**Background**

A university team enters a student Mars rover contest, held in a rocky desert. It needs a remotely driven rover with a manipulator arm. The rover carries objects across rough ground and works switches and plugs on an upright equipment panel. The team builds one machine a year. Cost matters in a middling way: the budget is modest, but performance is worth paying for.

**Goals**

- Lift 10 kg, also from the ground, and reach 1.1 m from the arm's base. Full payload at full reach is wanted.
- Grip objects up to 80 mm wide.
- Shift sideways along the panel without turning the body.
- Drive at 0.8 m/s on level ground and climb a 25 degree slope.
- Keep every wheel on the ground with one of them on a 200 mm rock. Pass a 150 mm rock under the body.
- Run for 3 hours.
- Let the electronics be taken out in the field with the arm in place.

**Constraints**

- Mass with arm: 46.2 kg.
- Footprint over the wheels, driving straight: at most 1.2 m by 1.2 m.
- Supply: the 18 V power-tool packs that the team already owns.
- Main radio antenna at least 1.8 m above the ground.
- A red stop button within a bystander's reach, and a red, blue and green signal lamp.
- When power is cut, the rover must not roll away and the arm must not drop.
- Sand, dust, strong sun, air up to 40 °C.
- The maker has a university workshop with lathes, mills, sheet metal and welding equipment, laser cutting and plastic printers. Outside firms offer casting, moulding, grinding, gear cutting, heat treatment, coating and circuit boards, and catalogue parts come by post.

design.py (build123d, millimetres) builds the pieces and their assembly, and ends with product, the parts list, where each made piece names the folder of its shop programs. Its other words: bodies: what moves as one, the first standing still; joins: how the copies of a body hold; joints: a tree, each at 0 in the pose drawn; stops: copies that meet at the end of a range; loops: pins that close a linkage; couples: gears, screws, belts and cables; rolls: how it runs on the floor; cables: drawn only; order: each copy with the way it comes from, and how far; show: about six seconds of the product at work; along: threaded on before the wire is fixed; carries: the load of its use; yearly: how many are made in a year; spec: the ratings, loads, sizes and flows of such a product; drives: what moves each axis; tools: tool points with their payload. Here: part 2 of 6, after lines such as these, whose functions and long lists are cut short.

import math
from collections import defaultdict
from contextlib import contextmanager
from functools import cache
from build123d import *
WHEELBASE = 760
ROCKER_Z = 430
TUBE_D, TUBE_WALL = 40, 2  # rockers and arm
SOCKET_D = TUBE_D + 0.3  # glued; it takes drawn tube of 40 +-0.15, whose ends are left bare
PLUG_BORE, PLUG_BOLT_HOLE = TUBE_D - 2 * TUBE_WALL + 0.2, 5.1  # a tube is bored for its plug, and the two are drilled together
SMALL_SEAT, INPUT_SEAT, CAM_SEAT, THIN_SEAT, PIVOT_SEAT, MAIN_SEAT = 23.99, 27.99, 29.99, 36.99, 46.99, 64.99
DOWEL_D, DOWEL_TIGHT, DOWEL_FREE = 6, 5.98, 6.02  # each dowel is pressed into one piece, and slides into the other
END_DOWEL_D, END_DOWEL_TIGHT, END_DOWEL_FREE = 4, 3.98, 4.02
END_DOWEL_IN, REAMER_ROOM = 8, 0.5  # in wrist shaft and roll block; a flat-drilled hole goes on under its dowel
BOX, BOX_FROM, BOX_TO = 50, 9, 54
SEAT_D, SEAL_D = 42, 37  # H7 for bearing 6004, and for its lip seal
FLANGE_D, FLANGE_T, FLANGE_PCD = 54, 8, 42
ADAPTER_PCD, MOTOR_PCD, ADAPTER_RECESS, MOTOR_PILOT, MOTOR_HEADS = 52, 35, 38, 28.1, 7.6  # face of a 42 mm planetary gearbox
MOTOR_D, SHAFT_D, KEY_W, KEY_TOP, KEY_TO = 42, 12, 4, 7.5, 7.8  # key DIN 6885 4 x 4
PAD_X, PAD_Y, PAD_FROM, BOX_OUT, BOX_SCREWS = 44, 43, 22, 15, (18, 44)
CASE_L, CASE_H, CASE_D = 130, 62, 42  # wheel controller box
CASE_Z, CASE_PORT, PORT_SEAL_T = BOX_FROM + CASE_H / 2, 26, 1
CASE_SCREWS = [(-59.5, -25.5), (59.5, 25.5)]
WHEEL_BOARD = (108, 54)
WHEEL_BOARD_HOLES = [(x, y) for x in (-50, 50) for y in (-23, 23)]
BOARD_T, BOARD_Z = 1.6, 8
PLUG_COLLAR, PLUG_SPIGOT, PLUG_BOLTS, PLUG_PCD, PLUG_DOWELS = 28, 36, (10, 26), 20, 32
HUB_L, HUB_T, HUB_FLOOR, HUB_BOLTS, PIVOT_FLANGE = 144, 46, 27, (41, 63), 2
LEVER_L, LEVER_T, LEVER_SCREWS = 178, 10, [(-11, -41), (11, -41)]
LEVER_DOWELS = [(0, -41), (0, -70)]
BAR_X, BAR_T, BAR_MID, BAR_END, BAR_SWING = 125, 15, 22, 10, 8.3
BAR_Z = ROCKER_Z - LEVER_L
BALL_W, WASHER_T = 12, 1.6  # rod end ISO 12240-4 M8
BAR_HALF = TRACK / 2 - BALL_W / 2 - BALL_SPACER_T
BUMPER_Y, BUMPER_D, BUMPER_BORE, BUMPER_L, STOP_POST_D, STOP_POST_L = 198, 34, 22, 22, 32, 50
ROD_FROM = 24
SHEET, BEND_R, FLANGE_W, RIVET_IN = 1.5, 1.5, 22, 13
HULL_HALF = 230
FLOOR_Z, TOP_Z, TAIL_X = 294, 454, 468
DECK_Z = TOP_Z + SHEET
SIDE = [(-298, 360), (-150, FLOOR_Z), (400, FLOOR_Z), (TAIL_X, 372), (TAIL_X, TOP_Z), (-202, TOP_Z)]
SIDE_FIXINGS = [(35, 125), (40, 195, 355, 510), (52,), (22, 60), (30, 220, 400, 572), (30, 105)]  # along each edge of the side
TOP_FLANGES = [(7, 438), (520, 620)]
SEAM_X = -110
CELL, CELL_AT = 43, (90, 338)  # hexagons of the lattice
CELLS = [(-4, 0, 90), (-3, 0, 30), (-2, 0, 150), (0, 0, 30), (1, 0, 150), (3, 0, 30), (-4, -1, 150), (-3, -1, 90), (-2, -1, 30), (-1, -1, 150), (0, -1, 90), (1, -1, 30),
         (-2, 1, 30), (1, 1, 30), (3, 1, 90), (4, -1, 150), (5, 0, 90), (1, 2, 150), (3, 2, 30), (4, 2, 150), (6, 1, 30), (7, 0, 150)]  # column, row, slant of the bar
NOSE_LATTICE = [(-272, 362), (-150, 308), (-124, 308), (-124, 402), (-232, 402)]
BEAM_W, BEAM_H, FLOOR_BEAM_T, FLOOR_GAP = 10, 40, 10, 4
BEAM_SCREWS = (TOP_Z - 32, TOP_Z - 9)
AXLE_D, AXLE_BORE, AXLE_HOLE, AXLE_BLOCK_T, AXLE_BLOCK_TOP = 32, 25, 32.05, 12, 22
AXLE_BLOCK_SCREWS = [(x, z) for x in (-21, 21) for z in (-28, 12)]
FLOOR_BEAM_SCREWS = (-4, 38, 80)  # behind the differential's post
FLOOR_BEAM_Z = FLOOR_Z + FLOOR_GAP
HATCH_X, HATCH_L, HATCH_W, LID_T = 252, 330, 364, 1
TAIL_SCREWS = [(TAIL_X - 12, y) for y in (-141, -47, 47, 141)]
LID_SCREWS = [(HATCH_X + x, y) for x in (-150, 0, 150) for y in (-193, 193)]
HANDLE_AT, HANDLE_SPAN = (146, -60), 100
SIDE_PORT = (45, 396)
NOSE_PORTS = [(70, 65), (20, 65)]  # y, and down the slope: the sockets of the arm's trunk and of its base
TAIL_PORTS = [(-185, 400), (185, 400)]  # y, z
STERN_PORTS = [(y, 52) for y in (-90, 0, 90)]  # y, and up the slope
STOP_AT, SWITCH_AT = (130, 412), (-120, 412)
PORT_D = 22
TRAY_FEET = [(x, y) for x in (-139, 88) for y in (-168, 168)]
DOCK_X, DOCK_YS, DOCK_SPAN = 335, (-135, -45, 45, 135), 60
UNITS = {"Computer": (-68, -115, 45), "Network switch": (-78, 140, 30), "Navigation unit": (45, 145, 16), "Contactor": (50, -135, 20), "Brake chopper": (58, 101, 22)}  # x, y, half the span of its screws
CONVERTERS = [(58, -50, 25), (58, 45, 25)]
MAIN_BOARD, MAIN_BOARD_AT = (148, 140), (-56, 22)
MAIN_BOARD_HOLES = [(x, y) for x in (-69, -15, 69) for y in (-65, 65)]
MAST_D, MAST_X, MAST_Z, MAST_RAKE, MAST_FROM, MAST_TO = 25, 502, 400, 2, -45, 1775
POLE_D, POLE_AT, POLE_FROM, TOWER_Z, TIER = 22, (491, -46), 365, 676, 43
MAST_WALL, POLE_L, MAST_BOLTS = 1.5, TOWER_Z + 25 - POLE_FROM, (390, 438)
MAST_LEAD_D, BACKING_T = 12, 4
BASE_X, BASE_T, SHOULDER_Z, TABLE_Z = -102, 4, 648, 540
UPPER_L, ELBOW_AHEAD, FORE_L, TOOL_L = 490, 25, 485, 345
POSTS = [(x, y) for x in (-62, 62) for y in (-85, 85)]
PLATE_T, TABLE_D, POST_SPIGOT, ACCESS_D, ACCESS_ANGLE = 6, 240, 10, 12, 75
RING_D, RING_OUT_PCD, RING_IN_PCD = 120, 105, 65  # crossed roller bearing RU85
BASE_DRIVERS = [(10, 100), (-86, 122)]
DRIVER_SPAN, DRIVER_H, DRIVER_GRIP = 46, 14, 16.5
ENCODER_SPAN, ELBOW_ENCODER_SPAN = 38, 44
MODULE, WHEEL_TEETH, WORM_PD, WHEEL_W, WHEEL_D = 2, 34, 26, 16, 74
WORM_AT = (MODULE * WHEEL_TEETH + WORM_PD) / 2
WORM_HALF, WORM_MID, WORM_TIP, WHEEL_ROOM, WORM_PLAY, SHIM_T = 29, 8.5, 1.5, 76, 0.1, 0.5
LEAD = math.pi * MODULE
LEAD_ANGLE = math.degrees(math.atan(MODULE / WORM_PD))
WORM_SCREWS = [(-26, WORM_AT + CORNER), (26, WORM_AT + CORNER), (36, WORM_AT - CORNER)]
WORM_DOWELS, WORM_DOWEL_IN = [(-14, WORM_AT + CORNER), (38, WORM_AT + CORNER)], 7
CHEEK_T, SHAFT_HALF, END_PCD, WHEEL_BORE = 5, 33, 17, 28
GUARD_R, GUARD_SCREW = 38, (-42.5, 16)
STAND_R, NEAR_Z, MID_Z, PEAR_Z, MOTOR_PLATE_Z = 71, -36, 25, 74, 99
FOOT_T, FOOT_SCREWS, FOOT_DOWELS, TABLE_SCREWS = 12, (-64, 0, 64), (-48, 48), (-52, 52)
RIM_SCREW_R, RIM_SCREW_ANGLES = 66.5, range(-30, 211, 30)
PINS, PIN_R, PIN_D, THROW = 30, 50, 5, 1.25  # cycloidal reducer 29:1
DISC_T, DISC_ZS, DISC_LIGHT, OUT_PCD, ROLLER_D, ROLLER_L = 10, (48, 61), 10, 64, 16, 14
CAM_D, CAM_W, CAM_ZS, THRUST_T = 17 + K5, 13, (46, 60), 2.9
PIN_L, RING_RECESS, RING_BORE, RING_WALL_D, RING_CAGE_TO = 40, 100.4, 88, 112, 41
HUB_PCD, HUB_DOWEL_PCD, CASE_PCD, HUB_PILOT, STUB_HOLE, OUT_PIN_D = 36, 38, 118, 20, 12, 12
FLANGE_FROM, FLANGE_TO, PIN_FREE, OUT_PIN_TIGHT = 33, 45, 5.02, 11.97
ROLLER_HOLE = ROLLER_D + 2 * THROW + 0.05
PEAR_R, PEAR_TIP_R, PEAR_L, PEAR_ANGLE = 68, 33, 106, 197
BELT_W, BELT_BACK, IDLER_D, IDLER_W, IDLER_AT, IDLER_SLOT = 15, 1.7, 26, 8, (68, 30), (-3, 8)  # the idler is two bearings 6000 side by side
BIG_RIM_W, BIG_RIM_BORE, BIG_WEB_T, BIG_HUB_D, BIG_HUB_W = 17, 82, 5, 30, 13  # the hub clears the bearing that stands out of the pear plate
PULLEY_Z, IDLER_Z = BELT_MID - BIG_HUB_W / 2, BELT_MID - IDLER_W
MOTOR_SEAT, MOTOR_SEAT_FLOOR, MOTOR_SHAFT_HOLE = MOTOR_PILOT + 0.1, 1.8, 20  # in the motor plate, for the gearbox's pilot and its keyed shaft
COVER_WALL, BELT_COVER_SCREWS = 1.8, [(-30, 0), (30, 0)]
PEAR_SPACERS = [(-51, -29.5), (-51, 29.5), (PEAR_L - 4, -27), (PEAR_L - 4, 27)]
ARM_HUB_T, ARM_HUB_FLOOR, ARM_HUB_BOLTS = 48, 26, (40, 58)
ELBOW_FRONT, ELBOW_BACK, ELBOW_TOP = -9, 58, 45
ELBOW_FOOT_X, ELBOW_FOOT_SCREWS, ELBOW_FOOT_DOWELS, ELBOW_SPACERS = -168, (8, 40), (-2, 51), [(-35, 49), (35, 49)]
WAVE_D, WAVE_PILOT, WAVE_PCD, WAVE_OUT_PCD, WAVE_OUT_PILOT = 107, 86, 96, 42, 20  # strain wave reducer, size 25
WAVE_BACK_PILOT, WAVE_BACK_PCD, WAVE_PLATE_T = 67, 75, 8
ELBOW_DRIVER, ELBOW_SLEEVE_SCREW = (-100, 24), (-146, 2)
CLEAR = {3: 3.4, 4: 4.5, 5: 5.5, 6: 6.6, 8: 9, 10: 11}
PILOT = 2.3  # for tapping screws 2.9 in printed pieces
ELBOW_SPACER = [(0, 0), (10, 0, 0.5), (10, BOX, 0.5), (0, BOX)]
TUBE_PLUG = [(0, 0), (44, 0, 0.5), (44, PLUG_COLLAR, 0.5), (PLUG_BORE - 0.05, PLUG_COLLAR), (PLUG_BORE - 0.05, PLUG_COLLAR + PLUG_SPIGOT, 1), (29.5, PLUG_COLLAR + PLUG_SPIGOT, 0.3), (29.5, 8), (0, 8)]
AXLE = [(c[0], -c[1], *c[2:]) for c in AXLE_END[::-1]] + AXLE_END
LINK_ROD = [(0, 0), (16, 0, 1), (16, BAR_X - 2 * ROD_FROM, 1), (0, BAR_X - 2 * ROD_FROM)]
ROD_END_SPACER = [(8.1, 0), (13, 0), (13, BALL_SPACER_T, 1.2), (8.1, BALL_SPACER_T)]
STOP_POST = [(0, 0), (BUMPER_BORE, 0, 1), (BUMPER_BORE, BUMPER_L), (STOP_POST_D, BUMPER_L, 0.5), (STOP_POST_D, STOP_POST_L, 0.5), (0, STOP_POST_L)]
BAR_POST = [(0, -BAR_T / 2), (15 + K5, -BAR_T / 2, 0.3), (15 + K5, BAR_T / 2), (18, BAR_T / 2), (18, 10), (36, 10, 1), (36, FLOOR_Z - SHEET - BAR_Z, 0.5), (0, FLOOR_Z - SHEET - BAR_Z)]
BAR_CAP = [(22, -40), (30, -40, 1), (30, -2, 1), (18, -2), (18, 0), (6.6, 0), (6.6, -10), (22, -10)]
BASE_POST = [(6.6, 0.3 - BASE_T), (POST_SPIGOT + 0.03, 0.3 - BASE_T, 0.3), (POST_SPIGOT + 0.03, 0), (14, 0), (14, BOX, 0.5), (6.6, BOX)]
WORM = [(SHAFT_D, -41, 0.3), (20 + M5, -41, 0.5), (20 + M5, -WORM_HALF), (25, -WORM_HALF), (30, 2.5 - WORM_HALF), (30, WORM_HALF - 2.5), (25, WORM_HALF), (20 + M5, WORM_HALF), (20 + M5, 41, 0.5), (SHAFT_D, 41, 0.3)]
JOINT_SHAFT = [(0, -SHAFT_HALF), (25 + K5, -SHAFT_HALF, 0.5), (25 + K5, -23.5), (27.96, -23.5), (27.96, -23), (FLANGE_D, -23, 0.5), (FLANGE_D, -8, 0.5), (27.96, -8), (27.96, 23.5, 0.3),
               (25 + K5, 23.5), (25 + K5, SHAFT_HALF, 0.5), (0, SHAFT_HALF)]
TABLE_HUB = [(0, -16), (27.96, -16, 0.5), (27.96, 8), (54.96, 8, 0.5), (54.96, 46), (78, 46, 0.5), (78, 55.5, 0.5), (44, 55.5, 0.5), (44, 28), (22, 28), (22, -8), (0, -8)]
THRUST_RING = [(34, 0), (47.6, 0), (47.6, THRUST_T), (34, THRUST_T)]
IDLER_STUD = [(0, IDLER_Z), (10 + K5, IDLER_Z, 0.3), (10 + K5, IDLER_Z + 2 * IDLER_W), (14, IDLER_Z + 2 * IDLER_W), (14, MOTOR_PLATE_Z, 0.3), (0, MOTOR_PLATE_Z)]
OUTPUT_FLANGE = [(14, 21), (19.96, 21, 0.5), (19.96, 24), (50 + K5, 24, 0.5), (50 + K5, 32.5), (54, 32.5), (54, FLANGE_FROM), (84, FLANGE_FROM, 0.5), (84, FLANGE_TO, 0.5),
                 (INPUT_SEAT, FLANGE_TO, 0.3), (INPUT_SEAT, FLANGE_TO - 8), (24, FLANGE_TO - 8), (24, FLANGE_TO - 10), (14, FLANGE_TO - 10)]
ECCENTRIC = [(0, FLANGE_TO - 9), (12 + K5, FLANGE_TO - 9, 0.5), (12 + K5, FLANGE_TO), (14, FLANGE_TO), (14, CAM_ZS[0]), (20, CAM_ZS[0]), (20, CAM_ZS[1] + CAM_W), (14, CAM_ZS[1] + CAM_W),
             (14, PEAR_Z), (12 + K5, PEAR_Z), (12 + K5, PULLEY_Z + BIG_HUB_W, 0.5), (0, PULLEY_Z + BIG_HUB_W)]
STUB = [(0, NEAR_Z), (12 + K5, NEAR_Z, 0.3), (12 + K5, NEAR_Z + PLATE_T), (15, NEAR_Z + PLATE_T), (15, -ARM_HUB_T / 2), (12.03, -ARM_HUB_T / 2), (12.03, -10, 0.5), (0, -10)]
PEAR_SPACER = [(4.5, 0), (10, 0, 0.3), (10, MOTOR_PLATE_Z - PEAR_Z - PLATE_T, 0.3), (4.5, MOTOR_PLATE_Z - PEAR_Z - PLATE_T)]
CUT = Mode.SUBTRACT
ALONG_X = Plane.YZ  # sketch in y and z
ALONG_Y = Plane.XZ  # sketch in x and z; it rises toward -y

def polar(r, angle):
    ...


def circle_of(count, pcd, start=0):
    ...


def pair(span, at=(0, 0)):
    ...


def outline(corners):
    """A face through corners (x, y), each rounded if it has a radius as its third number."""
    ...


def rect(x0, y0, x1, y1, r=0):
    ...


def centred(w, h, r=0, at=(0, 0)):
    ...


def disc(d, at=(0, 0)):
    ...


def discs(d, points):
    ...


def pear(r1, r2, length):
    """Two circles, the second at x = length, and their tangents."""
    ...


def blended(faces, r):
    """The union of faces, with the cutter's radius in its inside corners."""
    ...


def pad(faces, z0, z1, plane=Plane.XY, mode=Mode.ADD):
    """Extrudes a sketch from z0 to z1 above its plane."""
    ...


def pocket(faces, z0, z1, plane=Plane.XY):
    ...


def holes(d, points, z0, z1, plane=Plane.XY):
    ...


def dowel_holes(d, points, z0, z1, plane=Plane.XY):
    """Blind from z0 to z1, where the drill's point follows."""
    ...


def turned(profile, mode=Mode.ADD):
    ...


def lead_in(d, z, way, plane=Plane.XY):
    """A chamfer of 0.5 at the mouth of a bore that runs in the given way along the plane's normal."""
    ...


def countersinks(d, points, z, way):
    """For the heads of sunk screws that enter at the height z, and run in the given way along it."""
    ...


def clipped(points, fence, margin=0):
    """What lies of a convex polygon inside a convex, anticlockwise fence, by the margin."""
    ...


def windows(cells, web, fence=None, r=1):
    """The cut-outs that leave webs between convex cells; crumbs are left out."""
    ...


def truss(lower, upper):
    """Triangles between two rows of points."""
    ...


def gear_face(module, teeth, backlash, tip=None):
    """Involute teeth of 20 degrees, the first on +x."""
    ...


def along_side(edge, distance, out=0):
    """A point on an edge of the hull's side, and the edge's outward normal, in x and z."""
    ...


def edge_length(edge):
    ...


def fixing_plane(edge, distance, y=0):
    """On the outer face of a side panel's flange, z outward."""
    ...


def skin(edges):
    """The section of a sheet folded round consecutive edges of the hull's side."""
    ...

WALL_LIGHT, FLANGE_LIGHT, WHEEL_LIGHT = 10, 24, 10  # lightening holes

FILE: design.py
@cache
def make_controller_box():
    with BuildPart() as part:
        pad(centred(CASE_L, CASE_H, 4), 0, CASE_D)
        pocket(centred(CASE_L - 4.2, CASE_H - 4.2, 2), 3, CASE_D)
        pad([centred(9, 9, 3, at) for at in CASE_SCREWS], 0, CASE_D)
        pad(discs(7, WHEEL_BOARD_HOLES), 0, BOARD_Z)
        holes(PILOT, CASE_SCREWS, CASE_D - 11, CASE_D)
        holes(PILOT, WHEEL_BOARD_HOLES, 0, BOARD_Z)
        holes(CLEAR[4], [(0, z - CASE_Z) for z in BOX_SCREWS], 0, 3)
        pocket(centred(26, 14, 6, (0, CASE_PORT)), -CASE_L, CASE_L, ALONG_X)
        pocket(centred(26, 14, 6, (0, CASE_PORT)), -CASE_H, CASE_H, ALONG_Y)
    return part.part


@cache
def make_port_seal():
    """Slit rubber over each slot of a controller box: its lips close round the leads and keep sand out"""
    with BuildPart() as part:
        pad(centred(34, 22, 6), 0, PORT_SEAL_T)
        pocket([centred(25, 0.8), *(centred(0.8, 13, 0, (x, 0)) for x in (-6, 6))], 0, PORT_SEAL_T)
    return part.part


@cache
def make_controller_lid():
    with BuildPart() as part:
        pad(centred(CASE_L, CASE_H, 4), 0, 2.4)
        holes(CLEAR[3], CASE_SCREWS, 0, 2.4)
    return part.part


@cache
def make_wheel_controller():
    with BuildPart() as part:
        pad(centred(*WHEEL_BOARD), 0, BOARD_T)
        holes(3.2, WHEEL_BOARD_HOLES, 0, BOARD_T)
    return part.part


# ---------------------------------------------------------------- rockers and differential

ROCKER_TUBE_L = WHEELBASE / 2 - PAD_X - PLUG_COLLAR - HUB_FLOOR


def tube(d, wall, length):
    turned([(d - 2 * wall, 0), (d, 0), (d, length), (d - 2 * wall, length)])


def plug_end(length):
    """The outline of a tube that is bored for a plug at z = 0."""
    bore, depth = TUBE_D - 2 * TUBE_WALL, PLUG_SPIGOT + 1
    return [(PLUG_BORE, 0, 0.3), (TUBE_D, 0), (TUBE_D, length), (bore, length), (bore, depth), (PLUG_BORE, depth)]


def plug_bolt_holes(z):
    for plane, at in zip((ALONG_X, ALONG_Y), PLUG_BOLTS):
        holes(PLUG_BOLT_HOLE, [(0, z + at)], -TUBE_D, TUBE_D, plane)


@cache
def make_tube_plug():
    with BuildPart() as part:
        turned(TUBE_PLUG)
        holes(CLEAR[5], circle_of(4, PLUG_PCD, 45), 0, 8)
        dowel_holes(DOWEL_FREE, pair(PLUG_DOWELS), 0, 6.5)
        plug_bolt_holes(PLUG_COLLAR)
    return part.part


@cache
def make_rocker_tube():
    """z runs from the plug to the hub."""
    with BuildPart() as part:
        turned(plug_end(ROCKER_TUBE_L))
        plug_bolt_holes(0)
        holes(CLEAR[5], [(0, ROCKER_TUBE_L + HUB_FLOOR - x) for x in HUB_BOLTS], -TUBE_D, TUBE_D, ALONG_X)
    return part.part


LUG_Z = BALL_W / 2 + LEVER_T


@cache
def make_rocker_hub():
    """y is up and z outward."""
    half = HUB_T / 2
    with BuildPart() as part:
        pad(blended([centred(HUB_L, HUB_T), disc(62)], 8), -half, half)
        pad(blended([centred(HUB_L, HUB_T), outline([(-18, 0), (-18, -48, 4), (-14, -54, 8), (-14, -78, 2), (14, -78, 2), (14, -54, 8), (18, -48, 4), (18, 0)])], 8), LUG_Z, half)
        holes(PIVOT_SEAT, [(0, 0)], -half, half)
        holes(CLEAR[5], [(side * x, 0) for side in (-1, 1) for x in HUB_BOLTS], -half, half)
        holes(CLEAR[5], LEVER_SCREWS, LUG_Z, half)
        holes(DOWEL_FREE, LEVER_DOWELS, LUG_Z, LUG_Z + 5.5)
        for side in (-1, 1):
            lead_in(PIVOT_SEAT, side * half, -side)
            holes(SOCKET_D, [(0, 0)], side * HUB_FLOOR, side * HUB_L / 2, ALONG_X)
            lead_in(SOCKET_D, side * HUB_L / 2, -side, ALONG_X)
    return part.part


@cache
def make_lever():
    with BuildPart() as part:
        pad(outline([(-18, -32, 2), (-18, -48, 4), (-12, -57, 4), (-12, -LEVER_L - 12, 11), (12, -LEVER_L - 12, 11), (12, -57, 4), (18, -48, 4), (18, -32, 2)]), 0, LEVER_T)
        holes(5, LEVER_SCREWS, 0, LEVER_T)
        holes(DOWEL_TIGHT, LEVER_DOWELS, 0, LEVER_T)
        holes(8, [(0, -LEVER_L)], 0, LEVER_T)
    return part.part


@cache
def make_axle():
    with BuildPart() as part:
        turned(AXLE)
    return part.part


@cache
def make_axle_block():
    with BuildPart() as part:
        pad(rect(-28, -36, 28, AXLE_BLOCK_TOP, 3), 0, AXLE_BLOCK_T)
        holes(AXLE_HOLE, [(0, 0)], 0, AXLE_BLOCK_T)
        holes(5, AXLE_BLOCK_SCREWS, 0, AXLE_BLOCK_T)
        holes(6, [(0, AXLE_BLOCK_T / 2)], -AXLE_BLOCK_TOP, 0, ALONG_Y)
    return part.part


@cache
def make_link_rod():
    length = BAR_X - 2 * ROD_FROM
    with BuildPart() as part:
        turned(LINK_ROD)
        holes(8, [(0, 0)], 0, 24)
        holes(8, [(0, 0)], length - 24, length)
    return part.part


@cache
def make_rod_end_spacer():
    """Tapers to the face of the ball, so that the rod end keeps its full tilt of 14 degrees"""
    with BuildPart() as part:
        turned(ROD_END_SPACER)
    return part.part


BAR_TAPER = 30


@cache
def make_differential_bar():
    edge = [(BAR_END, -BAR_HALF), (BAR_MID, -BAR_TAPER), (BAR_MID, BAR_TAPER), (BAR_END, BAR_HALF)]
    with BuildPart() as part:
        pad(outline(edge + [(-x, -y) for x, y in edge]), -BAR_T / 2, BAR_T / 2)
        for side in (-1, 1):
            holes(22, [(0, side * y) for y in range(40, 161, 30)], -BAR_T / 2, BAR_T / 2)  # it is solid where it meets a bumper
            pocket([outline([(-w0, side * y0, 4), (w0, side * y0, 4), (w1, side * y1, 4), (-w1, side * y1, 4)]) for y0, w0, y1, w1 in ((222, 9, 276, 7.5), (284, 7.5, 344, 5.5))], -BAR_T / 2, BAR_T / 2)
            holes(8, [(0, 0)], side * BAR_HALF, side * (BAR_HALF - 22), ALONG_Y)
        holes(INPUT_SEAT, [(0, 0)], -BAR_T / 2, BAR_T / 2)
    return part.part


@cache
def make_bar_post():
    top = FLOOR_Z - SHEET - BAR_Z
    with BuildPart() as part:
        turned(BAR_POST)
        holes(8, [(0, 0)], top - 19, top)
        holes(6, [(0, 0)], -BAR_T / 2, 7)
    return part.part


@cache
def make_bar_cap():
    with BuildPart() as part:
        turned(BAR_CAP)
    return part.part


@cache
def make_stop_post():
    with BuildPart() as part:
        turned(STOP_POST)
        holes(10, [(0, 0)], STOP_POST_L - 26, STOP_POST_L)
    return part.part


def bumper_at(side):
    """Behind the bar, where its edge comes at the end of its swing."""
    slope = (BAR_MID - BAR_END) / (BAR_HALF - BAR_TAPER)
    p = Vector(BAR_MID - slope * (BUMPER_Y - BAR_TAPER), BUMPER_Y) + Vector(1, slope).normalized() * (BUMPER_D / 2)
    p = p.rotate(Axis.Z, -BAR_SWING)
    return BAR_X + p.X, side * p.Y


# ---------------------------------------------------------------- hull

BEAM_XS = sorted({BASE_X + x for x, _ in POSTS})
INNER_HALF = HULL_HALF - SHEET
BEAM_ENDS = [(x, z) for x in BEAM_XS for z in BEAM_SCREWS] + [(BAR_X + x, FLOOR_BEAM_Z + FLOOR_BEAM_T / 2) for x in FLOOR_BEAM_SCREWS]
STOP_POSTS = [bumper_at(-1), bumper_at(1)]
FLOOR_POSTS = [(BAR_X, 0), *STOP_POSTS]
FIXING_Y = HULL_HALF - RIVET_IN
RIVETED, SCREWED = (0, 1, 2, 3), (4, 5)  # edges of the side under hull and deck


def lattice():
    """Halved hexagons along the side, and tumbling blocks at the nose."""
    halves, r = [], CELL / math.sqrt(3)
    for column, row, slant in CELLS:
        x, z = CELL_AT[0] + CELL * (column + row % 2 / 2), CELL_AT[1] + 1.5 * r * row
        halves += [[(x + p[0], z + p[1]) for p in (polar(r, slant + turn + 60 * k) for k in range(4))] for turn in (0, 180)]
    blocks, r = [], 27
    for column in range(4):
        for row in range(4):
            x, z = -264 + r * math.sqrt(3) * (column + row % 2 / 2), 306 + 1.5 * r * row
            blocks += [[(x, z), *((x + p[0], z + p[1]) for p in (polar(r, a + 60 * k) for k in range(3)))] for a in (30, 150, 270)]
    return windows(halves, 6, [(-100, 309), (395, 309), (440, 410), (-100, 410)]) + windows(blocks, 5, NOSE_LATTICE)


def side_flanges():
    return [(edge, *span) for edge in range(len(SIDE)) for span in (TOP_FLANGES if edge == 4 else [(18 if edge == 0 else 7, edge_length(edge) - (18 if edge == 5 else 7))])]


@cache
def make_right_panel():
    """x and y are the rover's x and z; the flanges rise inward."""
    bend = BEND_R + SHEET
    section = outline([(-bend, 0), (0, 0, bend), (0, FLANGE_W), (-SHEET, FLANGE_W), (-SHEET, SHEET, BEND_R), (-bend, SHEET)])
    with BuildPart() as part:
        pad(outline(clipped(SIDE, SIDE, bend)), 0, SHEET)
        for edge, start, end in side_flanges():
            p, normal = along_side(edge, 0)
            pad(section, -start, -end, Plane(p, x_dir=normal, z_dir=(normal.Y, -normal.X, 0)))
        for edge, distances in enumerate(SIDE_FIXINGS):
            for distance in distances:
                p, normal = along_side(edge, distance)
                holes(4.1 if edge in RIVETED else 5.4, [(0, 0)], -SHEET, 0, Plane(p + Vector(0, 0, RIVET_IN), z_dir=normal))
        pocket(lattice() + [centred(1.2, 120, 0.5, (SEAM_X, 370))], 0, SHEET)
        holes(AXLE_D + 0.4, [(0, ROCKER_Z)], 0, SHEET)
        holes(CLEAR[5], [(x, ROCKER_Z + z) for x, z in AXLE_BLOCK_SCREWS] + BEAM_ENDS, 0, SHEET)
        holes(PORT_D, [SIDE_PORT], 0, SHEET)
    return part.part


@cache
def make_left_panel():
    with BuildPart() as part:
        add(mirror(make_right_panel(), Plane.XY, mode=Mode.PRIVATE))
    return part.part


def fixing_holes(edges, d):
    for edge in edges:
        for distance in SIDE_FIXINGS[edge]:
            holes(d, pair(2 * FIXING_Y), 0, SHEET, fixing_plane(edge, distance))


MAST_BOLT_HOLES = [(y, z) for y in (0, POLE_AT[1]) for z in MAST_BOLTS]


@cache
def make_hull():
    """Bow, floor, stern and rear wall in one sheet; a flange under the deck stays the wall against the mast."""
    floor, bend, half = FLOOR_Z - SHEET, BEND_R + SHEET, HULL_HALF - FLANGE_W - 4
    wall, lip = TAIL_X + SHEET, TAIL_X - FLANGE_W
    with BuildPart() as part:
        pad(skin(RIVETED), -HULL_HALF, HULL_HALF, ALONG_Y)
        pocket(rect(lip, TOP_Z - bend, wall + 1, DECK_Z), -HULL_HALF, HULL_HALF, ALONG_Y)
        pad(outline([(wall, TOP_Z - bend), (wall, TOP_Z, bend), (lip, TOP_Z), (lip, TOP_Z - SHEET), (TAIL_X, TOP_Z - SHEET, BEND_R), (TAIL_X, TOP_Z - bend)]), -half, half, ALONG_Y)
        holes(5.4, TAIL_SCREWS, TOP_Z - SHEET, TOP_Z)
        pocket([rect(-115, side * 100 - 45, 65, side * 100 + 45, 15) for side in (-1, 1)], floor, FLOOR_Z)  # air for the tray
        fixing_holes(RIVETED, 4.1)
        holes(CLEAR[4], TRAY_FEET + [p for y in DOCK_YS for p in pair(DOCK_SPAN, (DOCK_X, y))], floor, FLOOR_Z)
        holes(CLEAR[8], [(BAR_X, 0)], floor, FLOOR_Z)
        holes(CLEAR[10], STOP_POSTS, floor, FLOOR_Z)
        holes(CLEAR[4], MAST_BOLT_HOLES, TAIL_X, TAIL_X + SHEET, ALONG_X)
        holes(PORT_D, TAIL_PORTS, TAIL_X, TAIL_X + SHEET, ALONG_X)
        holes(PORT_D, STERN_PORTS, 0, SHEET, fixing_plane(2, 0))
        holes(22.3, [STOP_AT, SWITCH_AT], TAIL_X, TAIL_X + SHEET, ALONG_X)  # IEC 60947-5-1, 22 mm
    return part.part


@cache
def make_deck():
    with BuildPart() as part:
        pad(skin(SCREWED), -HULL_HALF, HULL_HALF, ALONG_Y)
        fixing_holes(SCREWED, CLEAR[4])
        pocket([centred(HATCH_L, HATCH_W, 20, (HATCH_X, 0)), rect(BASE_X - 46, -80, BASE_X + 46, 80, 10)], TOP_Z, DECK_Z)
        holes(5.4, LID_SCREWS, TOP_Z, DECK_Z)
        holes(CLEAR[4], TAIL_SCREWS, TOP_Z, DECK_Z)
        holes(CLEAR[6], [(BASE_X + x, y) for x, y in POSTS], TOP_Z, DECK_Z)
        holes(PORT_D + 0.3, NOSE_PORTS, 0, SHEET, fixing_plane(5, 0))
    return part.part


@cache
def make_hatch_lid():
    with BuildPart() as part:
        pad(centred(HATCH_L + 30, HATCH_W + 42, 12, (HATCH_X, 0)), 0, LID_T)
        holes(CLEAR[4], LID_SCREWS + pair(HANDLE_SPAN, HANDLE_AT), 0, LID_T)
    return part.part


@cache
def make_deck_beam():
    """A truss that carries the arm; x runs across the rover, and y is the height"""
    low, high = TOP_Z - BEAM_H + 3.5, TOP_Z - 3.5
    bays = [truss([(x, low) for x in lower], [(x, high) for x in upper]) for lower, upper in (((-216, -153, -90), (-184.5, -121.5)), ((-81, -27, 27, 81), (-54, 0, 54)), ((90, 153, 216), (121.5, 184.5)))]
    with BuildPart() as part:
        pad(rect(-INNER_HALF, TOP_Z - BEAM_H, INNER_HALF, TOP_Z), -BEAM_W / 2, BEAM_W / 2)
        pocket(windows([cell for bay in bays for cell in bay], 6, r=2), -BEAM_W / 2, BEAM_W / 2)
        holes(6, sorted({(y, 0) for _, y in POSTS}), -TOP_Z, 17 - TOP_Z, ALONG_Y)
        for side in (-1, 1):
            holes(5, [(z, 0) for z in BEAM_SCREWS], side * INNER_HALF, side * (INNER_HALF - 13), ALONG_X)
    return part.part


@cache
def make_floor_beam():
    """Carries the differential's post and stops; its wide feet take their torque into the side panels"""
    half = [(12.5, 42, 20), (12.5, 140, 20), (50, 175, 8), (88, 175, 3), (88, INNER_HALF), (-12.5, INNER_HALF), (-12.5, 42, 20)]
    with BuildPart() as part:
        pad(outline([(20, 0, 30), *half, (-20, 0, 30), *[(c[0], -c[1], *c[2:]) for c in half[::-1]]]), 0, FLOOR_BEAM_T)
        pocket([outline([(0, side * 152, 5), (30, side * 180, 5), (30, side * 208, 5), (0, side * 208, 5)]) for side in (-1, 1)], 0, FLOOR_BEAM_T)
        holes(CLEAR[8], [(0, 0)], 0, FLOOR_BEAM_T)
        holes(CLEAR[10], [(x - BAR_X, y) for x, y in STOP_POSTS], 0, FLOOR_BEAM_T)
        for side in (-1, 1):
            holes(5, [(x, FLOOR_BEAM_T / 2) for x in FLOOR_BEAM_SCREWS], side * INNER_HALF, side * (INNER_HALF - 13), ALONG_Y)
    return part.part


@cache
def make_floor_spacer():
    with BuildPart() as part:
        pad(disc(STOP_POST_D), 0, FLOOR_GAP)
        holes(CLEAR[10], [(0, 0)], 0, FLOOR_GAP)
    return part.part


MAIN_BOARD_POSTS = [(MAIN_BOARD_AT[0] + x, MAIN_BOARD_AT[1] + y) for x, y in MAIN_BOARD_HOLES]


@cache
def make_tray():
    """Comes out through the hatch with the arm in place"""
    with BuildPart() as part:
        pad(rect(-148, 4 - HATCH_W / 2, 102, HATCH_W / 2 - 4, 8), 0, SHEET)
        holes(CLEAR[4], TRAY_FEET + [p for x, y, half in [*UNITS.values(), *CONVERTERS] for p in pair(2 * half, (x, y))], 0, SHEET)
        holes(4.2, MAIN_BOARD_POSTS, 0, SHEET)
        pocket(centred(60, 80, 8, UNITS["Computer"][:2]), 0, SHEET)
    return part.part


@cache
def make_main_board():
    """Lacquered against dust, with its plugs masked"""
    with BuildPart() as part:
        pad(centred(*MAIN_BOARD), 0, BOARD_T)
        holes(3.2, MAIN_BOARD_HOLES, 0, BOARD_T)
    return part.part


# ---------------------------------------------------------------- mast

MAST = Pos(MAST_X, 0, MAST_Z) * Rot(0, MAST_RAKE, 0)
BRACKET_BACK = 524


@cache
def make_mast_bracket():
    """Holds the mast and the signal tower's pole on the rear wall."""
    wall = TAIL_X + SHEET
    with BuildPart() as part:
        pad(outline([(wall, -64), (BRACKET_BACK, -64, 8), (BRACKET_BACK, 19, 8), (wall, 19)]), 376, 452)
        pad([disc(36, (MAST_X - 1.5, 0)), disc(32, POLE_AT)], 348, 376)
        pocket(outline([(wall + 5, -30, 3), (BRACKET_BACK - 11, -30, 3), (BRACKET_BACK - 4, -24, 1), (BRACKET_BACK - 11, -18, 3), (wall + 5, -18, 3)]), 380, 452)
        holes(MAST_D + 0.3, [(0, 0)], MAST_FROM, 80, Plane(MAST))
        holes(POLE_D + 0.3, [POLE_AT], POLE_FROM, 452)
        holes(CLEAR[4], MAST_BOLT_HOLES, wall, BRACKET_BACK, ALONG_X)
        holes(7, [(POLE_AT[0], POLE_AT[1] - 6)], 348, POLE_FROM)  # for the tower's lead
    return part.part


@cache
def make_backing_plate():
    """Spreads the mast's bolts over the rear wall; x and y are the rover's y and z"""
    with BuildPart() as part:
        pad(rect(-60, 376, 14, 450, 3), 0, BACKING_T)
        holes(CLEAR[4], MAST_BOLT_HOLES, 0, BACKING_T)
    return part.part


@cache
def make_mast():
    with BuildPart() as part:
        tube(MAST_D, MAST_WALL, MAST_TO - MAST_FROM)
        holes(5.5, [(0, z - MAST_Z - MAST_FROM) for z in MAST_BOLTS], -MAST_D, MAST_D, ALONG_X)
    return part.part


@cache
def make_tower_pole():
    with BuildPart() as part:
        tube(POLE_D, MAST_WALL, POLE_L)
        holes(CLEAR[4], [(0, z - POLE_FROM) for z in MAST_BOLTS], -POLE_D, POLE_D, ALONG_X)
    return part.part


COLLAR_SCREW, COLLAR_EAR = 19.5, 8


def collar(height):
    """A slit ring round the mast, with ears toward +y."""
    pad([disc(MAST_D + 9), rect(-COLLAR_EAR, 0, COLLAR_EAR, COLLAR_SCREW + 5, 2)], 0, height)
    pocket([disc(MAST_D + 0.1), rect(-0.8, 0, 0.8, 30)], 0, height)
    holes(CLEAR[3], [(COLLAR_SCREW, height / 2)], 0, COLLAR_EAR, ALONG_X)
    holes(PILOT, [(COLLAR_SCREW, height / 2)], -COLLAR_EAR, 0, ALONG_X)


MAST_CAMERA, WHIP_AT, RADIO_BACK = (-76, 30), (24, -6), -66


@cache
def make_camera_clamp():
    with BuildPart() as part:
        pad(outline([(-10, 0), (-10, 20), (-52, 20), (-62, 42, 4), (-86, 42, 4), (-86, 20, 4), (-70, 0, 8)]), -12, -2, ALONG_Y)
        collar(54)
        holes(CLEAR[3], [MAST_CAMERA], -12, -2, ALONG_Y)
    return part.part


@cache
def make_whip_holder():
    with BuildPart() as part:
        pad(rect(-33, -15, 33, 4, 8), 0, 10)
        collar(10)
        holes(6.5, [WHIP_AT], 0, 10)
    return part.part


@cache
def make_radio_arm():
    with BuildPart() as part:
        pad([rect(RADIO_BACK, -5, 0, 5), rect(RADIO_BACK, -24, RADIO_BACK + 5, 24, 1)], 0, 20)
        collar(20)
        holes(CLEAR[4], pair(32, (0, 10)), RADIO_BACK, RADIO_BACK + 5, ALONG_X)
    return part.part


# ---------------------------------------------------------------- worm set

@cache
def make_worm():
    """Right hand, one start, a lead angle of 4.4 degrees, hardened and ground"""
    root, top = WORM_PD / 2 - 1.25 * MODULE, WORM_PD / 2 + MODULE + 0.3
    wide = WORM_TIP / 2 + (top - root) * math.tan(math.radians(20))
    section = Plane.XZ * outline([(root, -WORM_TIP / 2), (top, -wide), (top, wide), (root, WORM_TIP / 2)])
    groove = Solid.sweep(section, Wire([Edge.make_helix(LEAD, LEAD, WORM_PD / 2)]), is_frenet=True)
    with BuildPart() as part:
        turned(WORM)
        for k in range(-5, 5):
            add(Pos(0, 0, k * LEAD) * groove, mode=CUT)
        pocket(rect(0, -KEY_W / 2, KEY_TO, KEY_W / 2), -41, 41)
    return part.part


@cache
def make_worm_wheel():
    """Throated round its worm; the flanks are drawn as helices"""
    twist = math.degrees(WHEEL_W / 2 * math.tan(math.radians(LEAD_ANGLE)) / (MODULE * WHEEL_TEETH / 2))
    teeth = gear_face(MODULE, WHEEL_TEETH, WORM_PLAY, WHEEL_D / 2)
    with BuildPart() as part:
        loft([Pos(0, 0, side * WHEEL_W / 2) * Rot(0, 0, side * twist) * teeth for side in (-1, 1)], ruled=True)
        Torus(WORM_AT, WORM_PD / 2 - MODULE, mode=CUT)
        holes(WHEEL_BORE, [(0, 0)], -WHEEL_W / 2, WHEEL_W / 2)
        for side in (-1, 1):
            lead_in(WHEEL_BORE, side * WHEEL_W / 2, -side)
        holes(CLEAR[5], circle_of(6, FLANGE_PCD), -WHEEL_W / 2, WHEEL_W / 2)
        holes(WHEEL_LIGHT, circle_of(6, FLANGE_PCD + 2, 30), -WHEEL_W / 2, WHEEL_W / 2)
    return part.part


WORM_FLOOR = WORM_MID - WORM_HALF - 12

@cache
def make_worm_housing():
    """z runs along the worm to the motor; the wheel enters from -x."""
    with BuildPart() as part:
        pad(centred(BOX, BOX), WORM_FLOOR - 4, BOX_TO)
        holes(SEAT_D, [(0, 0)], WORM_FLOOR, BOX_TO)
        holes(SEAL_D, [(0, 0)], WORM_FLOOR - 4, WORM_FLOOR)
        lead_in(SEAT_D, BOX_TO, -1)
        holes(4, circle_of(4, ADAPTER_PCD, 45), BOX_TO - 11, BOX_TO)
        holes(WHEEL_ROOM, [(-WORM_AT, WORM_MID)], -BOX, BOX, ALONG_Y)
        for side in (-1, 1):
            holes(4, [(z - WORM_AT, WORM_MID - x) for x, z in WORM_SCREWS], side * BOX / 2, side * (BOX / 2 - 9.5), ALONG_Y)
            holes(END_DOWEL_TIGHT, [(z - WORM_AT, WORM_MID - x) for x, z in WORM_DOWELS], side * BOX / 2, side * (BOX / 2 - WORM_DOWEL_IN - REAMER_ROOM), ALONG_Y)
    return part.part


@cache
def make_wheel_guard():
    """A hood round a worm wheel that butts on the worm's housing; x and y are the link's x and z"""
    top, r, width = WORM_AT - BOX / 2 - 0.2, GUARD_R + COVER_WALL, BOX - 0.4
    with BuildPart() as part:
        pad([outline([(-r, top), (-r, -r, r), (r, -r, r), (r, top)]), rect(GUARD_SCREW[0] - 4.2, GUARD_SCREW[1] - 4.2, -GUARD_R, top, 1)], -width, 0)
        pocket(outline([(-GUARD_R, top), (-GUARD_R, -GUARD_R, GUARD_R), (GUARD_R, -GUARD_R, GUARD_R), (GUARD_R, top)]), -width, 0)
        holes(PILOT, [GUARD_SCREW], -11, 0)
        pocket(rect(-BOX, -10.6, -30, 10.6), -8.6, 0)  # for the encoder's head or lead
    return part.part


def magnet_pocket(z, way):
    holes(6.1, [(0, 0)], z, z + 3 * way)


@cache
def make_joint_shaft():
    """The wrist's shaft; its flange carries the worm wheel and the encoder's ring."""
    with BuildPart() as part:
        turned(JOINT_SHAFT)
        holes(5, circle_of(6, FLANGE_PCD), -23, -8)
        for side in (-1, 1):
            holes(4, circle_of(4, END_PCD, 45), side * SHAFT_HALF, side * (SHAFT_HALF - 11))
            holes(END_DOWEL_TIGHT, pair(END_PCD), side * SHAFT_HALF, side * (SHAFT_HALF - END_DOWEL_IN - REAMER_ROOM))
    return part.part


# ---------------------------------------------------------------- arm base

BASE_Z = DECK_Z + BASE_T
BASE_WHEEL_Z = BASE_Z + BOX / 2
BEARING_Z = BASE_Z + BOX + PLATE_T
TABLE_BOLTS = [(sx * polar(RING_IN_PCD / 2, 22.5)[0], sy * polar(RING_IN_PCD / 2, 22.5)[1]) for sx in (-1, 1) for sy in (-1, 1)]
RING_DOWELS = circle_of(3, RING_D + END_DOWEL_D + 0.02, 30)  # they centre the bearing on its plate
ACCESS_AT = polar(math.hypot(*POSTS[0]), ACCESS_ANGLE)  # the base turns it over each of the arm's four screws


@cache
def make_base_plate():
    with BuildPart() as part:
        pad(outline([(95, -100, 10), (95, 100, 10), (50, 150, 10), (-125, 150, 10), (-125, 20, 10), (-75, -100, 10)]), 0, BASE_T)
        pocket([rect(-45, -85, 45, -32, 8), outline([(34, -20, 6), (80, -60, 6), (80, 62, 6), (54, 62, 6), (54, 15, 6)]), rect(-112, 30, -50, 72, 8),
                outline([(-56, -62, 6), (-56, 18, 6), (-112, 18, 6), (-78, -62, 6)])], 0, BASE_T)
        holes(CLEAR[3], [(-GUARD_SCREW[0], GUARD_SCREW[1])], 0, BASE_T)
        holes(POST_SPIGOT, POSTS, 0, BASE_T)
        holes(CLEAR[4], WORM_SCREWS, 0, BASE_T)
        holes(3, pair(ENCODER_SPAN) + [p for at in BASE_DRIVERS for p in pair(DRIVER_SPAN, at)], 0, BASE_T)
    return part.part


@cache
def make_base_post():
    with BuildPart() as part:
        turned(BASE_POST)
    return part.part


@cache
def make_bearing_plate():
    with BuildPart() as part:
        pad(outline([(106, -65, 6), (106, 65, 6), (72, 98, 6), (-80, 98, 6), (-122, 50, 6), (-122, -50, 6), (-80, -98, 6), (72, -98, 6)]), 0, PLATE_T)
        pocket([disc(90), rect(-45, -88, 45, -68, 6), rect(70, -50, 96, 50, 6), rect(-110, -42, -70, 42, 6)], 0, PLATE_T)
        holes(CLEAR[6], POSTS, 0, PLATE_T)
        holes(CLEAR[4], WORM_SCREWS[:2], 0, PLATE_T)
        holes(END_DOWEL_FREE, WORM_DOWELS, 0, PLATE_T)
        holes(END_DOWEL_TIGHT, RING_DOWELS, 0, PLATE_T)
        holes(5, circle_of(8, RING_OUT_PCD, 22.5), 0, PLATE_T)
    return part.part


@cache
def make_table_hub():
    with BuildPart() as part:
        turned(TABLE_HUB)
        magnet_pocket(-16, 1)
        holes(5, circle_of(6, FLANGE_PCD, 30), 8, 21)
        holes(CLEAR[5], TABLE_BOLTS, 46, 55.5)
    return part.part


@cache
def make_turntable():
    """The dust cover over the base bearing; z counts from its top."""
    with BuildPart() as part:
        turned([(79, 0), (TABLE_D, 0, 0.6), (TABLE_D, -23), (TABLE_D - 4.8, -23), (TABLE_D - 4.8, -2.4), (79, -2.4)])
        pad([Rot(0, 0, a) * rect(41, -1.2, TABLE_D / 2 - 1, 1.2) for a in range(30, 390, 60)] + discs(9, [(x, 0) for x in TABLE_SCREWS]), -8, -2)
        holes(PILOT, [(x, 0) for x in TABLE_SCREWS], -8, 0)
        holes(ACCESS_D, [ACCESS_AT], -2.4, 0)
    return part.part


@cache
def make_shoulder_foot():
    near, far = -NEAR_Z - PLATE_T, -MID_Z
    with BuildPart() as part:
        pad(rect(-STAND_R, far, STAND_R, near), 0, FOOT_T)
        holes(CLEAR[5], TABLE_BOLTS, 0, FOOT_T)
        holes(CLEAR[3], [(x, 0) for x in TABLE_SCREWS], 0, FOOT_T)
        holes(5, [(x, FOOT_T / 2) for x in FOOT_SCREWS], -near, 14 - near, ALONG_Y)
        holes(5, [(x, FOOT_T / 2) for x in FOOT_SCREWS], -far, -14 - far, ALONG_Y)
        dowel_holes(DOWEL_TIGHT, [(x, FOOT_T / 2) for x in FOOT_DOWELS], -near, 8 - near, ALONG_Y)
        dowel_holes(DOWEL_TIGHT, [(x, FOOT_T / 2) for x in FOOT_DOWELS], -far, -8 - far, ALONG_Y)
    return part.part


# ---------------------------------------------------------------- shoulder

STAND_H = SHOULDER_Z - TABLE_Z
CASE_SCREWS_AT, CASE_DOWELS_AT = circle_of(6, CASE_PCD), circle_of(2, CASE_PCD, 90)  # counted from the belt's direction
RIM_SCREWS = [polar(RIM_SCREW_R, angle) for angle in RIM_SCREW_ANGLES]
SHOULDER_MOTOR_SCREWS = [(PEAR_L + x, y) for x, y in circle_of(4, MOTOR_PCD, 45)]
PEAR = Rot(0, 0, PEAR_ANGLE)


def shoulder_stand():
    pad(outline([(-STAND_R, -STAND_H), (STAND_R, -STAND_H), (STAND_R, STAND_R, STAND_R), (-STAND_R, STAND_R, STAND_R)]), 0, PLATE_T)
    pocket(windows(truss([(x, -93) for x in (-60, -20, 20, 60)], [(-45, -62), (0, -72), (45, -62)]), 5), 0, PLATE_T)
    holes(CLEAR[5], [(x, FOOT_T / 2 - STAND_H) for x in FOOT_SCREWS], 0, PLATE_T)
    holes(DOWEL_FREE, [(x, FOOT_T / 2 - STAND_H) for x in FOOT_DOWELS], 0, PLATE_T)


@cache
def make_shoulder_plate():
    inner = [[polar(23, a), polar(43, a), polar(43, a + 30), polar(23, a + 30)] for a in range(0, 360, 30)]
    outer = truss([polar(43, a) for a in range(0, 390, 30)], [polar(66, a) for a in range(15, 405, 30)])
    with BuildPart() as part:
        shoulder_stand()
        pocket(windows(inner + outer, 4.5), 0, PLATE_T)
        holes(SMALL_SEAT, [(0, 0)], 0, PLATE_T)
        holes(3, pair(ENCODER_SPAN) + RIM_SCREWS, 0, PLATE_T)
    return part.part


@cache
def make_reducer_plate():
    with BuildPart() as part:
        shoulder_stand()
        holes(MAIN_SEAT, [(0, 0)], 0, PLATE_T)
        holes(DOWEL_FREE, circle_of(2, CASE_PCD, PEAR_ANGLE + 90), 0, PLATE_T)
        holes(4, circle_of(6, CASE_PCD, PEAR_ANGLE), 0, PLATE_T)
    return part.part


def pear_windows():
    return windows([[(66, -30), (90, -22), (68, -6)], [(68, -6), (90, -22), (92, 0)], [(68, -6), (92, 0), (68, 8)], [(68, 8), (92, 0), (90, 22)], [(68, 8), (90, 22), (66, 30)]], 4)


@cache
def make_pear_plate():
    """Closes the reducer, and carries the bearings of both pulleys."""
    with BuildPart() as part:
        pad(pear(PEAR_R, PEAR_TIP_R, PEAR_L), 0, PLATE_T)
        pocket(pear_windows(), 0, PLATE_T)
        holes(INPUT_SEAT, [(0, 0)], 0, PLATE_T)
        holes(SMALL_SEAT, [(PEAR_L, 0)], 0, PLATE_T)
        holes(DOWEL_FREE, CASE_DOWELS_AT, 0, PLATE_T)
        holes(CLEAR[4], CASE_SCREWS_AT, 0, PLATE_T)
        holes(4, PEAR_SPACERS, 0, PLATE_T)
    return part.part


def idler_slot(width, ends):
    x, y = IDLER_AT
    return rect(x - width / 2, y + ends[0] - width / 2, x + width / 2, y + ends[1] + width / 2, width / 2)


@cache
def make_motor_plate():
    """The gearbox's screws are sunk, so that the small pulley runs over their heads"""
    with BuildPart() as part:
        pad(pear(PEAR_R - COVER_WALL - 0.5, PEAR_TIP_R - COVER_WALL - 0.5, PEAR_L), 0, 4)
        pocket(windows([[(0, 0), polar(58, a), polar(58, a + 60)] for a in range(0, 360, 60)], 8, r=3), 0, 4)
        holes(MOTOR_SHAFT_HOLE, [(PEAR_L, 0)], 0, 4)
        holes(MOTOR_SEAT, [(PEAR_L, 0)], MOTOR_SEAT_FLOOR, 4)
        holes(CLEAR[4], PEAR_SPACERS + SHOULDER_MOTOR_SCREWS, 0, 4)
        countersinks(4, SHOULDER_MOTOR_SCREWS, 0, 1)
        holes(3, BELT_COVER_SCREWS, 0, 4)
        pocket(idler_slot(CLEAR[6], IDLER_SLOT), 0, 4)
    return part.part


@cache
def make_belt_cover():
    """Slips over the motor and its plate, down to the pear plate; z counts from the motor's face"""
    depth = MOTOR_PLATE_Z + 4 - PEAR_Z - PLATE_T - 0.4
    with BuildPart() as part:
        pad(pear(PEAR_R, PEAR_TIP_R, PEAR_L), -depth, COVER_WALL)
        pocket(pear(PEAR_R - COVER_WALL, PEAR_TIP_R - COVER_WALL, PEAR_L), -depth, 0)
        pocket([disc(MOTOR_D + 4, (PEAR_L, 0)), *discs(10.5, PEAR_SPACERS), idler_slot(13, (-3, 3))], 0, COVER_WALL)
        holes(CLEAR[3], BELT_COVER_SCREWS, 0, COVER_WALL)
    return part.part


@cache
def make_pear_spacer():
    with BuildPart() as part:
        turned(PEAR_SPACER)
    return part.part


@cache
def make_idler_stud():
    with BuildPart() as part:
        turned(IDLER_STUD)
        holes(6, [(0, 0)], IDLER_Z, MOTOR_PLATE_Z)
    return part.part


def pin_ring_outline():
    return blended([disc(RING_WALL_D), *discs(10, CASE_SCREWS_AT), *discs(12, CASE_DOWELS_AT)], 7.5)


@cache
def make_pin_ring():
    """The ring pins turn in its grooves, and stand in the cage at its foot; it is dowelled to both plates"""
    bottom = MID_Z + PLATE_T
    with BuildPart() as part:
        pad(pin_ring_outline(), bottom, PEAR_Z)
        holes(RING_BORE, [(0, 0)], bottom, RING_CAGE_TO)
        holes(RING_RECESS, [(0, 0)], RING_CAGE_TO, PEAR_Z)
        holes(PIN_FREE, circle_of(PINS, 2 * PIN_R), bottom, PEAR_Z)
        holes(CLEAR[4], CASE_SCREWS_AT, bottom, PEAR_Z)
        holes(DOWEL_TIGHT, CASE_DOWELS_AT, bottom, PEAR_Z)
    return part.part


@cache
def make_thrust_ring():
    """Beside and between the discs, inside the six rollers"""
    with BuildPart() as part:
        turned(THRUST_RING)
    return part.part


def cycloid_point(t, out=0):
    """The disc's flank: the path of a ring pin's centre, less the pin's radius and 0.04 of play."""
    centre = Vector(PIN_R * math.cos(t) - THROW * math.cos(PINS * t), PIN_R * math.sin(t) - THROW * math.sin(PINS * t))
    normal = Vector(PIN_R * math.cos(t) - THROW * PINS * math.cos(PINS * t), PIN_R * math.sin(t) - THROW * PINS * math.sin(PINS * t))
    return centre - normal.normalized() * (PIN_D / 2 + 0.04 - out)


@cache
def make_cycloid_disc():
    lobes = PINS - 1
    shares = [0, 0.02, 0.045, 0.08, 0.13, 0.2, 0.3, 0.4]
    shares += [0.5] + [1 - s for s in shares[::-1]]
    flanks = [Edge.make_spline([cycloid_point(2 * math.pi * (k + s) / lobes) for s in shares]) for k in range(lobes)]
    with BuildPart() as part:
        pad(Face(Wire(flanks)), 0, DISC_T)
        holes(CAM_SEAT, [(0, 0)], 0, DISC_T)
        holes(ROLLER_HOLE, circle_of(6, OUT_PCD), 0, DISC_T)
        holes(DISC_LIGHT, circle_of(6, OUT_PCD + 8, 30), 0, DISC_T)
    return part.part


PULLEY_FLAT = 5


@cache
def make_eccentric_shaft():
    with BuildPart() as part:
        turned(ECCENTRIC)
        for side, z in zip((1, -1), CAM_ZS):
            pocket(disc(30) - disc(CAM_D, (side * THROW, 0)), z, z + CAM_W)
        pocket(rect(PULLEY_FLAT, -6, 7, 6), PULLEY_Z, PULLEY_Z + BIG_HUB_W)
    return part.part


@cache
def make_output_flange():
    with BuildPart() as part:
        turned(OUTPUT_FLANGE)
        holes(OUT_PIN_TIGHT, circle_of(6, OUT_PCD), FLANGE_FROM - 1, FLANGE_TO)
        holes(5, circle_of(6, HUB_PCD, 30), ARM_HUB_T / 2, FLANGE_TO)
        holes(DOWEL_TIGHT, circle_of(3, HUB_DOWEL_PCD), ARM_HUB_T / 2, FLANGE_TO)
    return part.part


ARM_HUB_TO = 68


@cache
def make_arm_hub():
    half = ARM_HUB_T / 2
    with BuildPart() as part:
        pad(blended([disc(60), rect(0, -half, ARM_HUB_TO, half)], 10), -half, half)
        holes(STUB_HOLE, [(0, 0)], -half, half)
        holes(HUB_PILOT, [(0, 0)], half - 4, half)
        holes(CLEAR[5], circle_of(6, HUB_PCD, 30), -half, half)
        holes(DOWEL_FREE, circle_of(3, HUB_DOWEL_PCD), half - 10.5, half)
        holes(SOCKET_D, [(0, 0)], ARM_HUB_FLOOR, ARM_HUB_TO, ALONG_X)
        lead_in(SOCKET_D, ARM_HUB_TO, -1, ALONG_X)
        holes(CLEAR[5], [(x, 0) for x in ARM_HUB_BOLTS], -BOX, BOX, ALONG_Y)
    return part.part


@cache
def make_stub_shaft():
    with BuildPart() as part:
        turned(STUB)
        magnet_pocket(NEAR_Z, 1)
    return part.part


# ---------------------------------------------------------------- upper arm and elbow

UPPER_TUBE_L = UPPER_L + ELBOW_FOOT_X - PLUG_COLLAR - ARM_HUB_FLOOR
ELBOW_SCREWS, ELBOW_DOWELS = ([(ELBOW_FOOT_X + FOOT_T / 2, z) for z in zs] for zs in (ELBOW_FOOT_SCREWS, ELBOW_FOOT_DOWELS))


@cache
def make_upper_tube():
    """z runs from the plug down."""
    with BuildPart() as part:
        turned(plug_end(UPPER_TUBE_L))
        plug_bolt_holes(0)
        holes(CLEAR[5], [(0, UPPER_TUBE_L + ARM_HUB_FLOOR - x) for x in ARM_HUB_BOLTS], -TUBE_D, TUBE_D, ALONG_Y)
    return part.part


@cache
def make_elbow_foot():
    """x runs from the elbow's front to its back."""
    with BuildPart() as part:
        pad(rect(ELBOW_FRONT, -BOX / 2, ELBOW_BACK, BOX / 2), 0, FOOT_T)
        holes(5, [(ELBOW_AHEAD + x, y) for x, y in circle_of(4, PLUG_PCD, 45)], 0, FOOT_T)
        dowel_holes(DOWEL_TIGHT, [(ELBOW_AHEAD, y) for y, _ in pair(PLUG_DOWELS)], 0, 8)
        for side in (-1, 1):
            holes(5, [(x, FOOT_T / 2) for x in ELBOW_FOOT_SCREWS], side * BOX / 2, side * (BOX / 2 - 14), ALONG_Y)
            dowel_holes(DOWEL_TIGHT, [(x, FOOT_T / 2) for x in ELBOW_FOOT_DOWELS], side * BOX / 2, side * (BOX / 2 - 8), ALONG_Y)
    return part.part


def elbow_plate_holes(thickness):
    holes(CLEAR[5], ELBOW_SCREWS, 0, thickness)
    holes(DOWEL_FREE, ELBOW_DOWELS, 0, thickness)
    holes(CLEAR[4], ELBOW_SPACERS, 0, thickness)
    holes(CLEAR[3], [ELBOW_SLEEVE_SCREW], 0, thickness)
    holes(3, pair(DRIVER_SPAN, ELBOW_DRIVER), 0, thickness)
    pocket(centred(34, 38, 6, ELBOW_DRIVER), 0, thickness)


@cache
def make_elbow_plate():
    """The near side of the elbow, with the bearing of the forearm's stub."""
    with BuildPart() as part:
        pad(outline([(ELBOW_FOOT_X, ELBOW_FRONT, 2), (-48, ELBOW_FRONT, 10), (-28, -26, 6), (ELBOW_TOP, -26, 4), (ELBOW_TOP, ELBOW_BACK, 2), (ELBOW_FOOT_X, ELBOW_BACK, 2)]), 0, PLATE_T)
        elbow_plate_holes(PLATE_T)
        holes(SMALL_SEAT, [(0, 0)], 0, PLATE_T)
        holes(3, pair(ELBOW_ENCODER_SPAN), 0, PLATE_T)
    return part.part


@cache
def make_elbow_drive_plate():
    """The far side of the elbow, which carries its reducer"""
    with BuildPart() as part:
        pad(blended([disc(WAVE_D + 1), rect(ELBOW_FOOT_X, ELBOW_FRONT, ELBOW_TOP, ELBOW_BACK, 2)], 10), 0, WAVE_PLATE_T)
        elbow_plate_holes(WAVE_PLATE_T)
        holes(WAVE_PILOT + 0.02, [(0, 0)], 0, WAVE_PLATE_T)
        lead_in(WAVE_PILOT + 0.02, WAVE_PLATE_T, -1)
        holes(5, circle_of(10, WAVE_PCD), 0, WAVE_PLATE_T)
    return part.part


@cache
def make_elbow_spacer():
    with BuildPart() as part:
        turned(ELBOW_SPACER)
        holes(4, [(0, 0)], 0, 13)
        holes(4, [(0, 0)], BOX - 13, BOX)
    return part.part
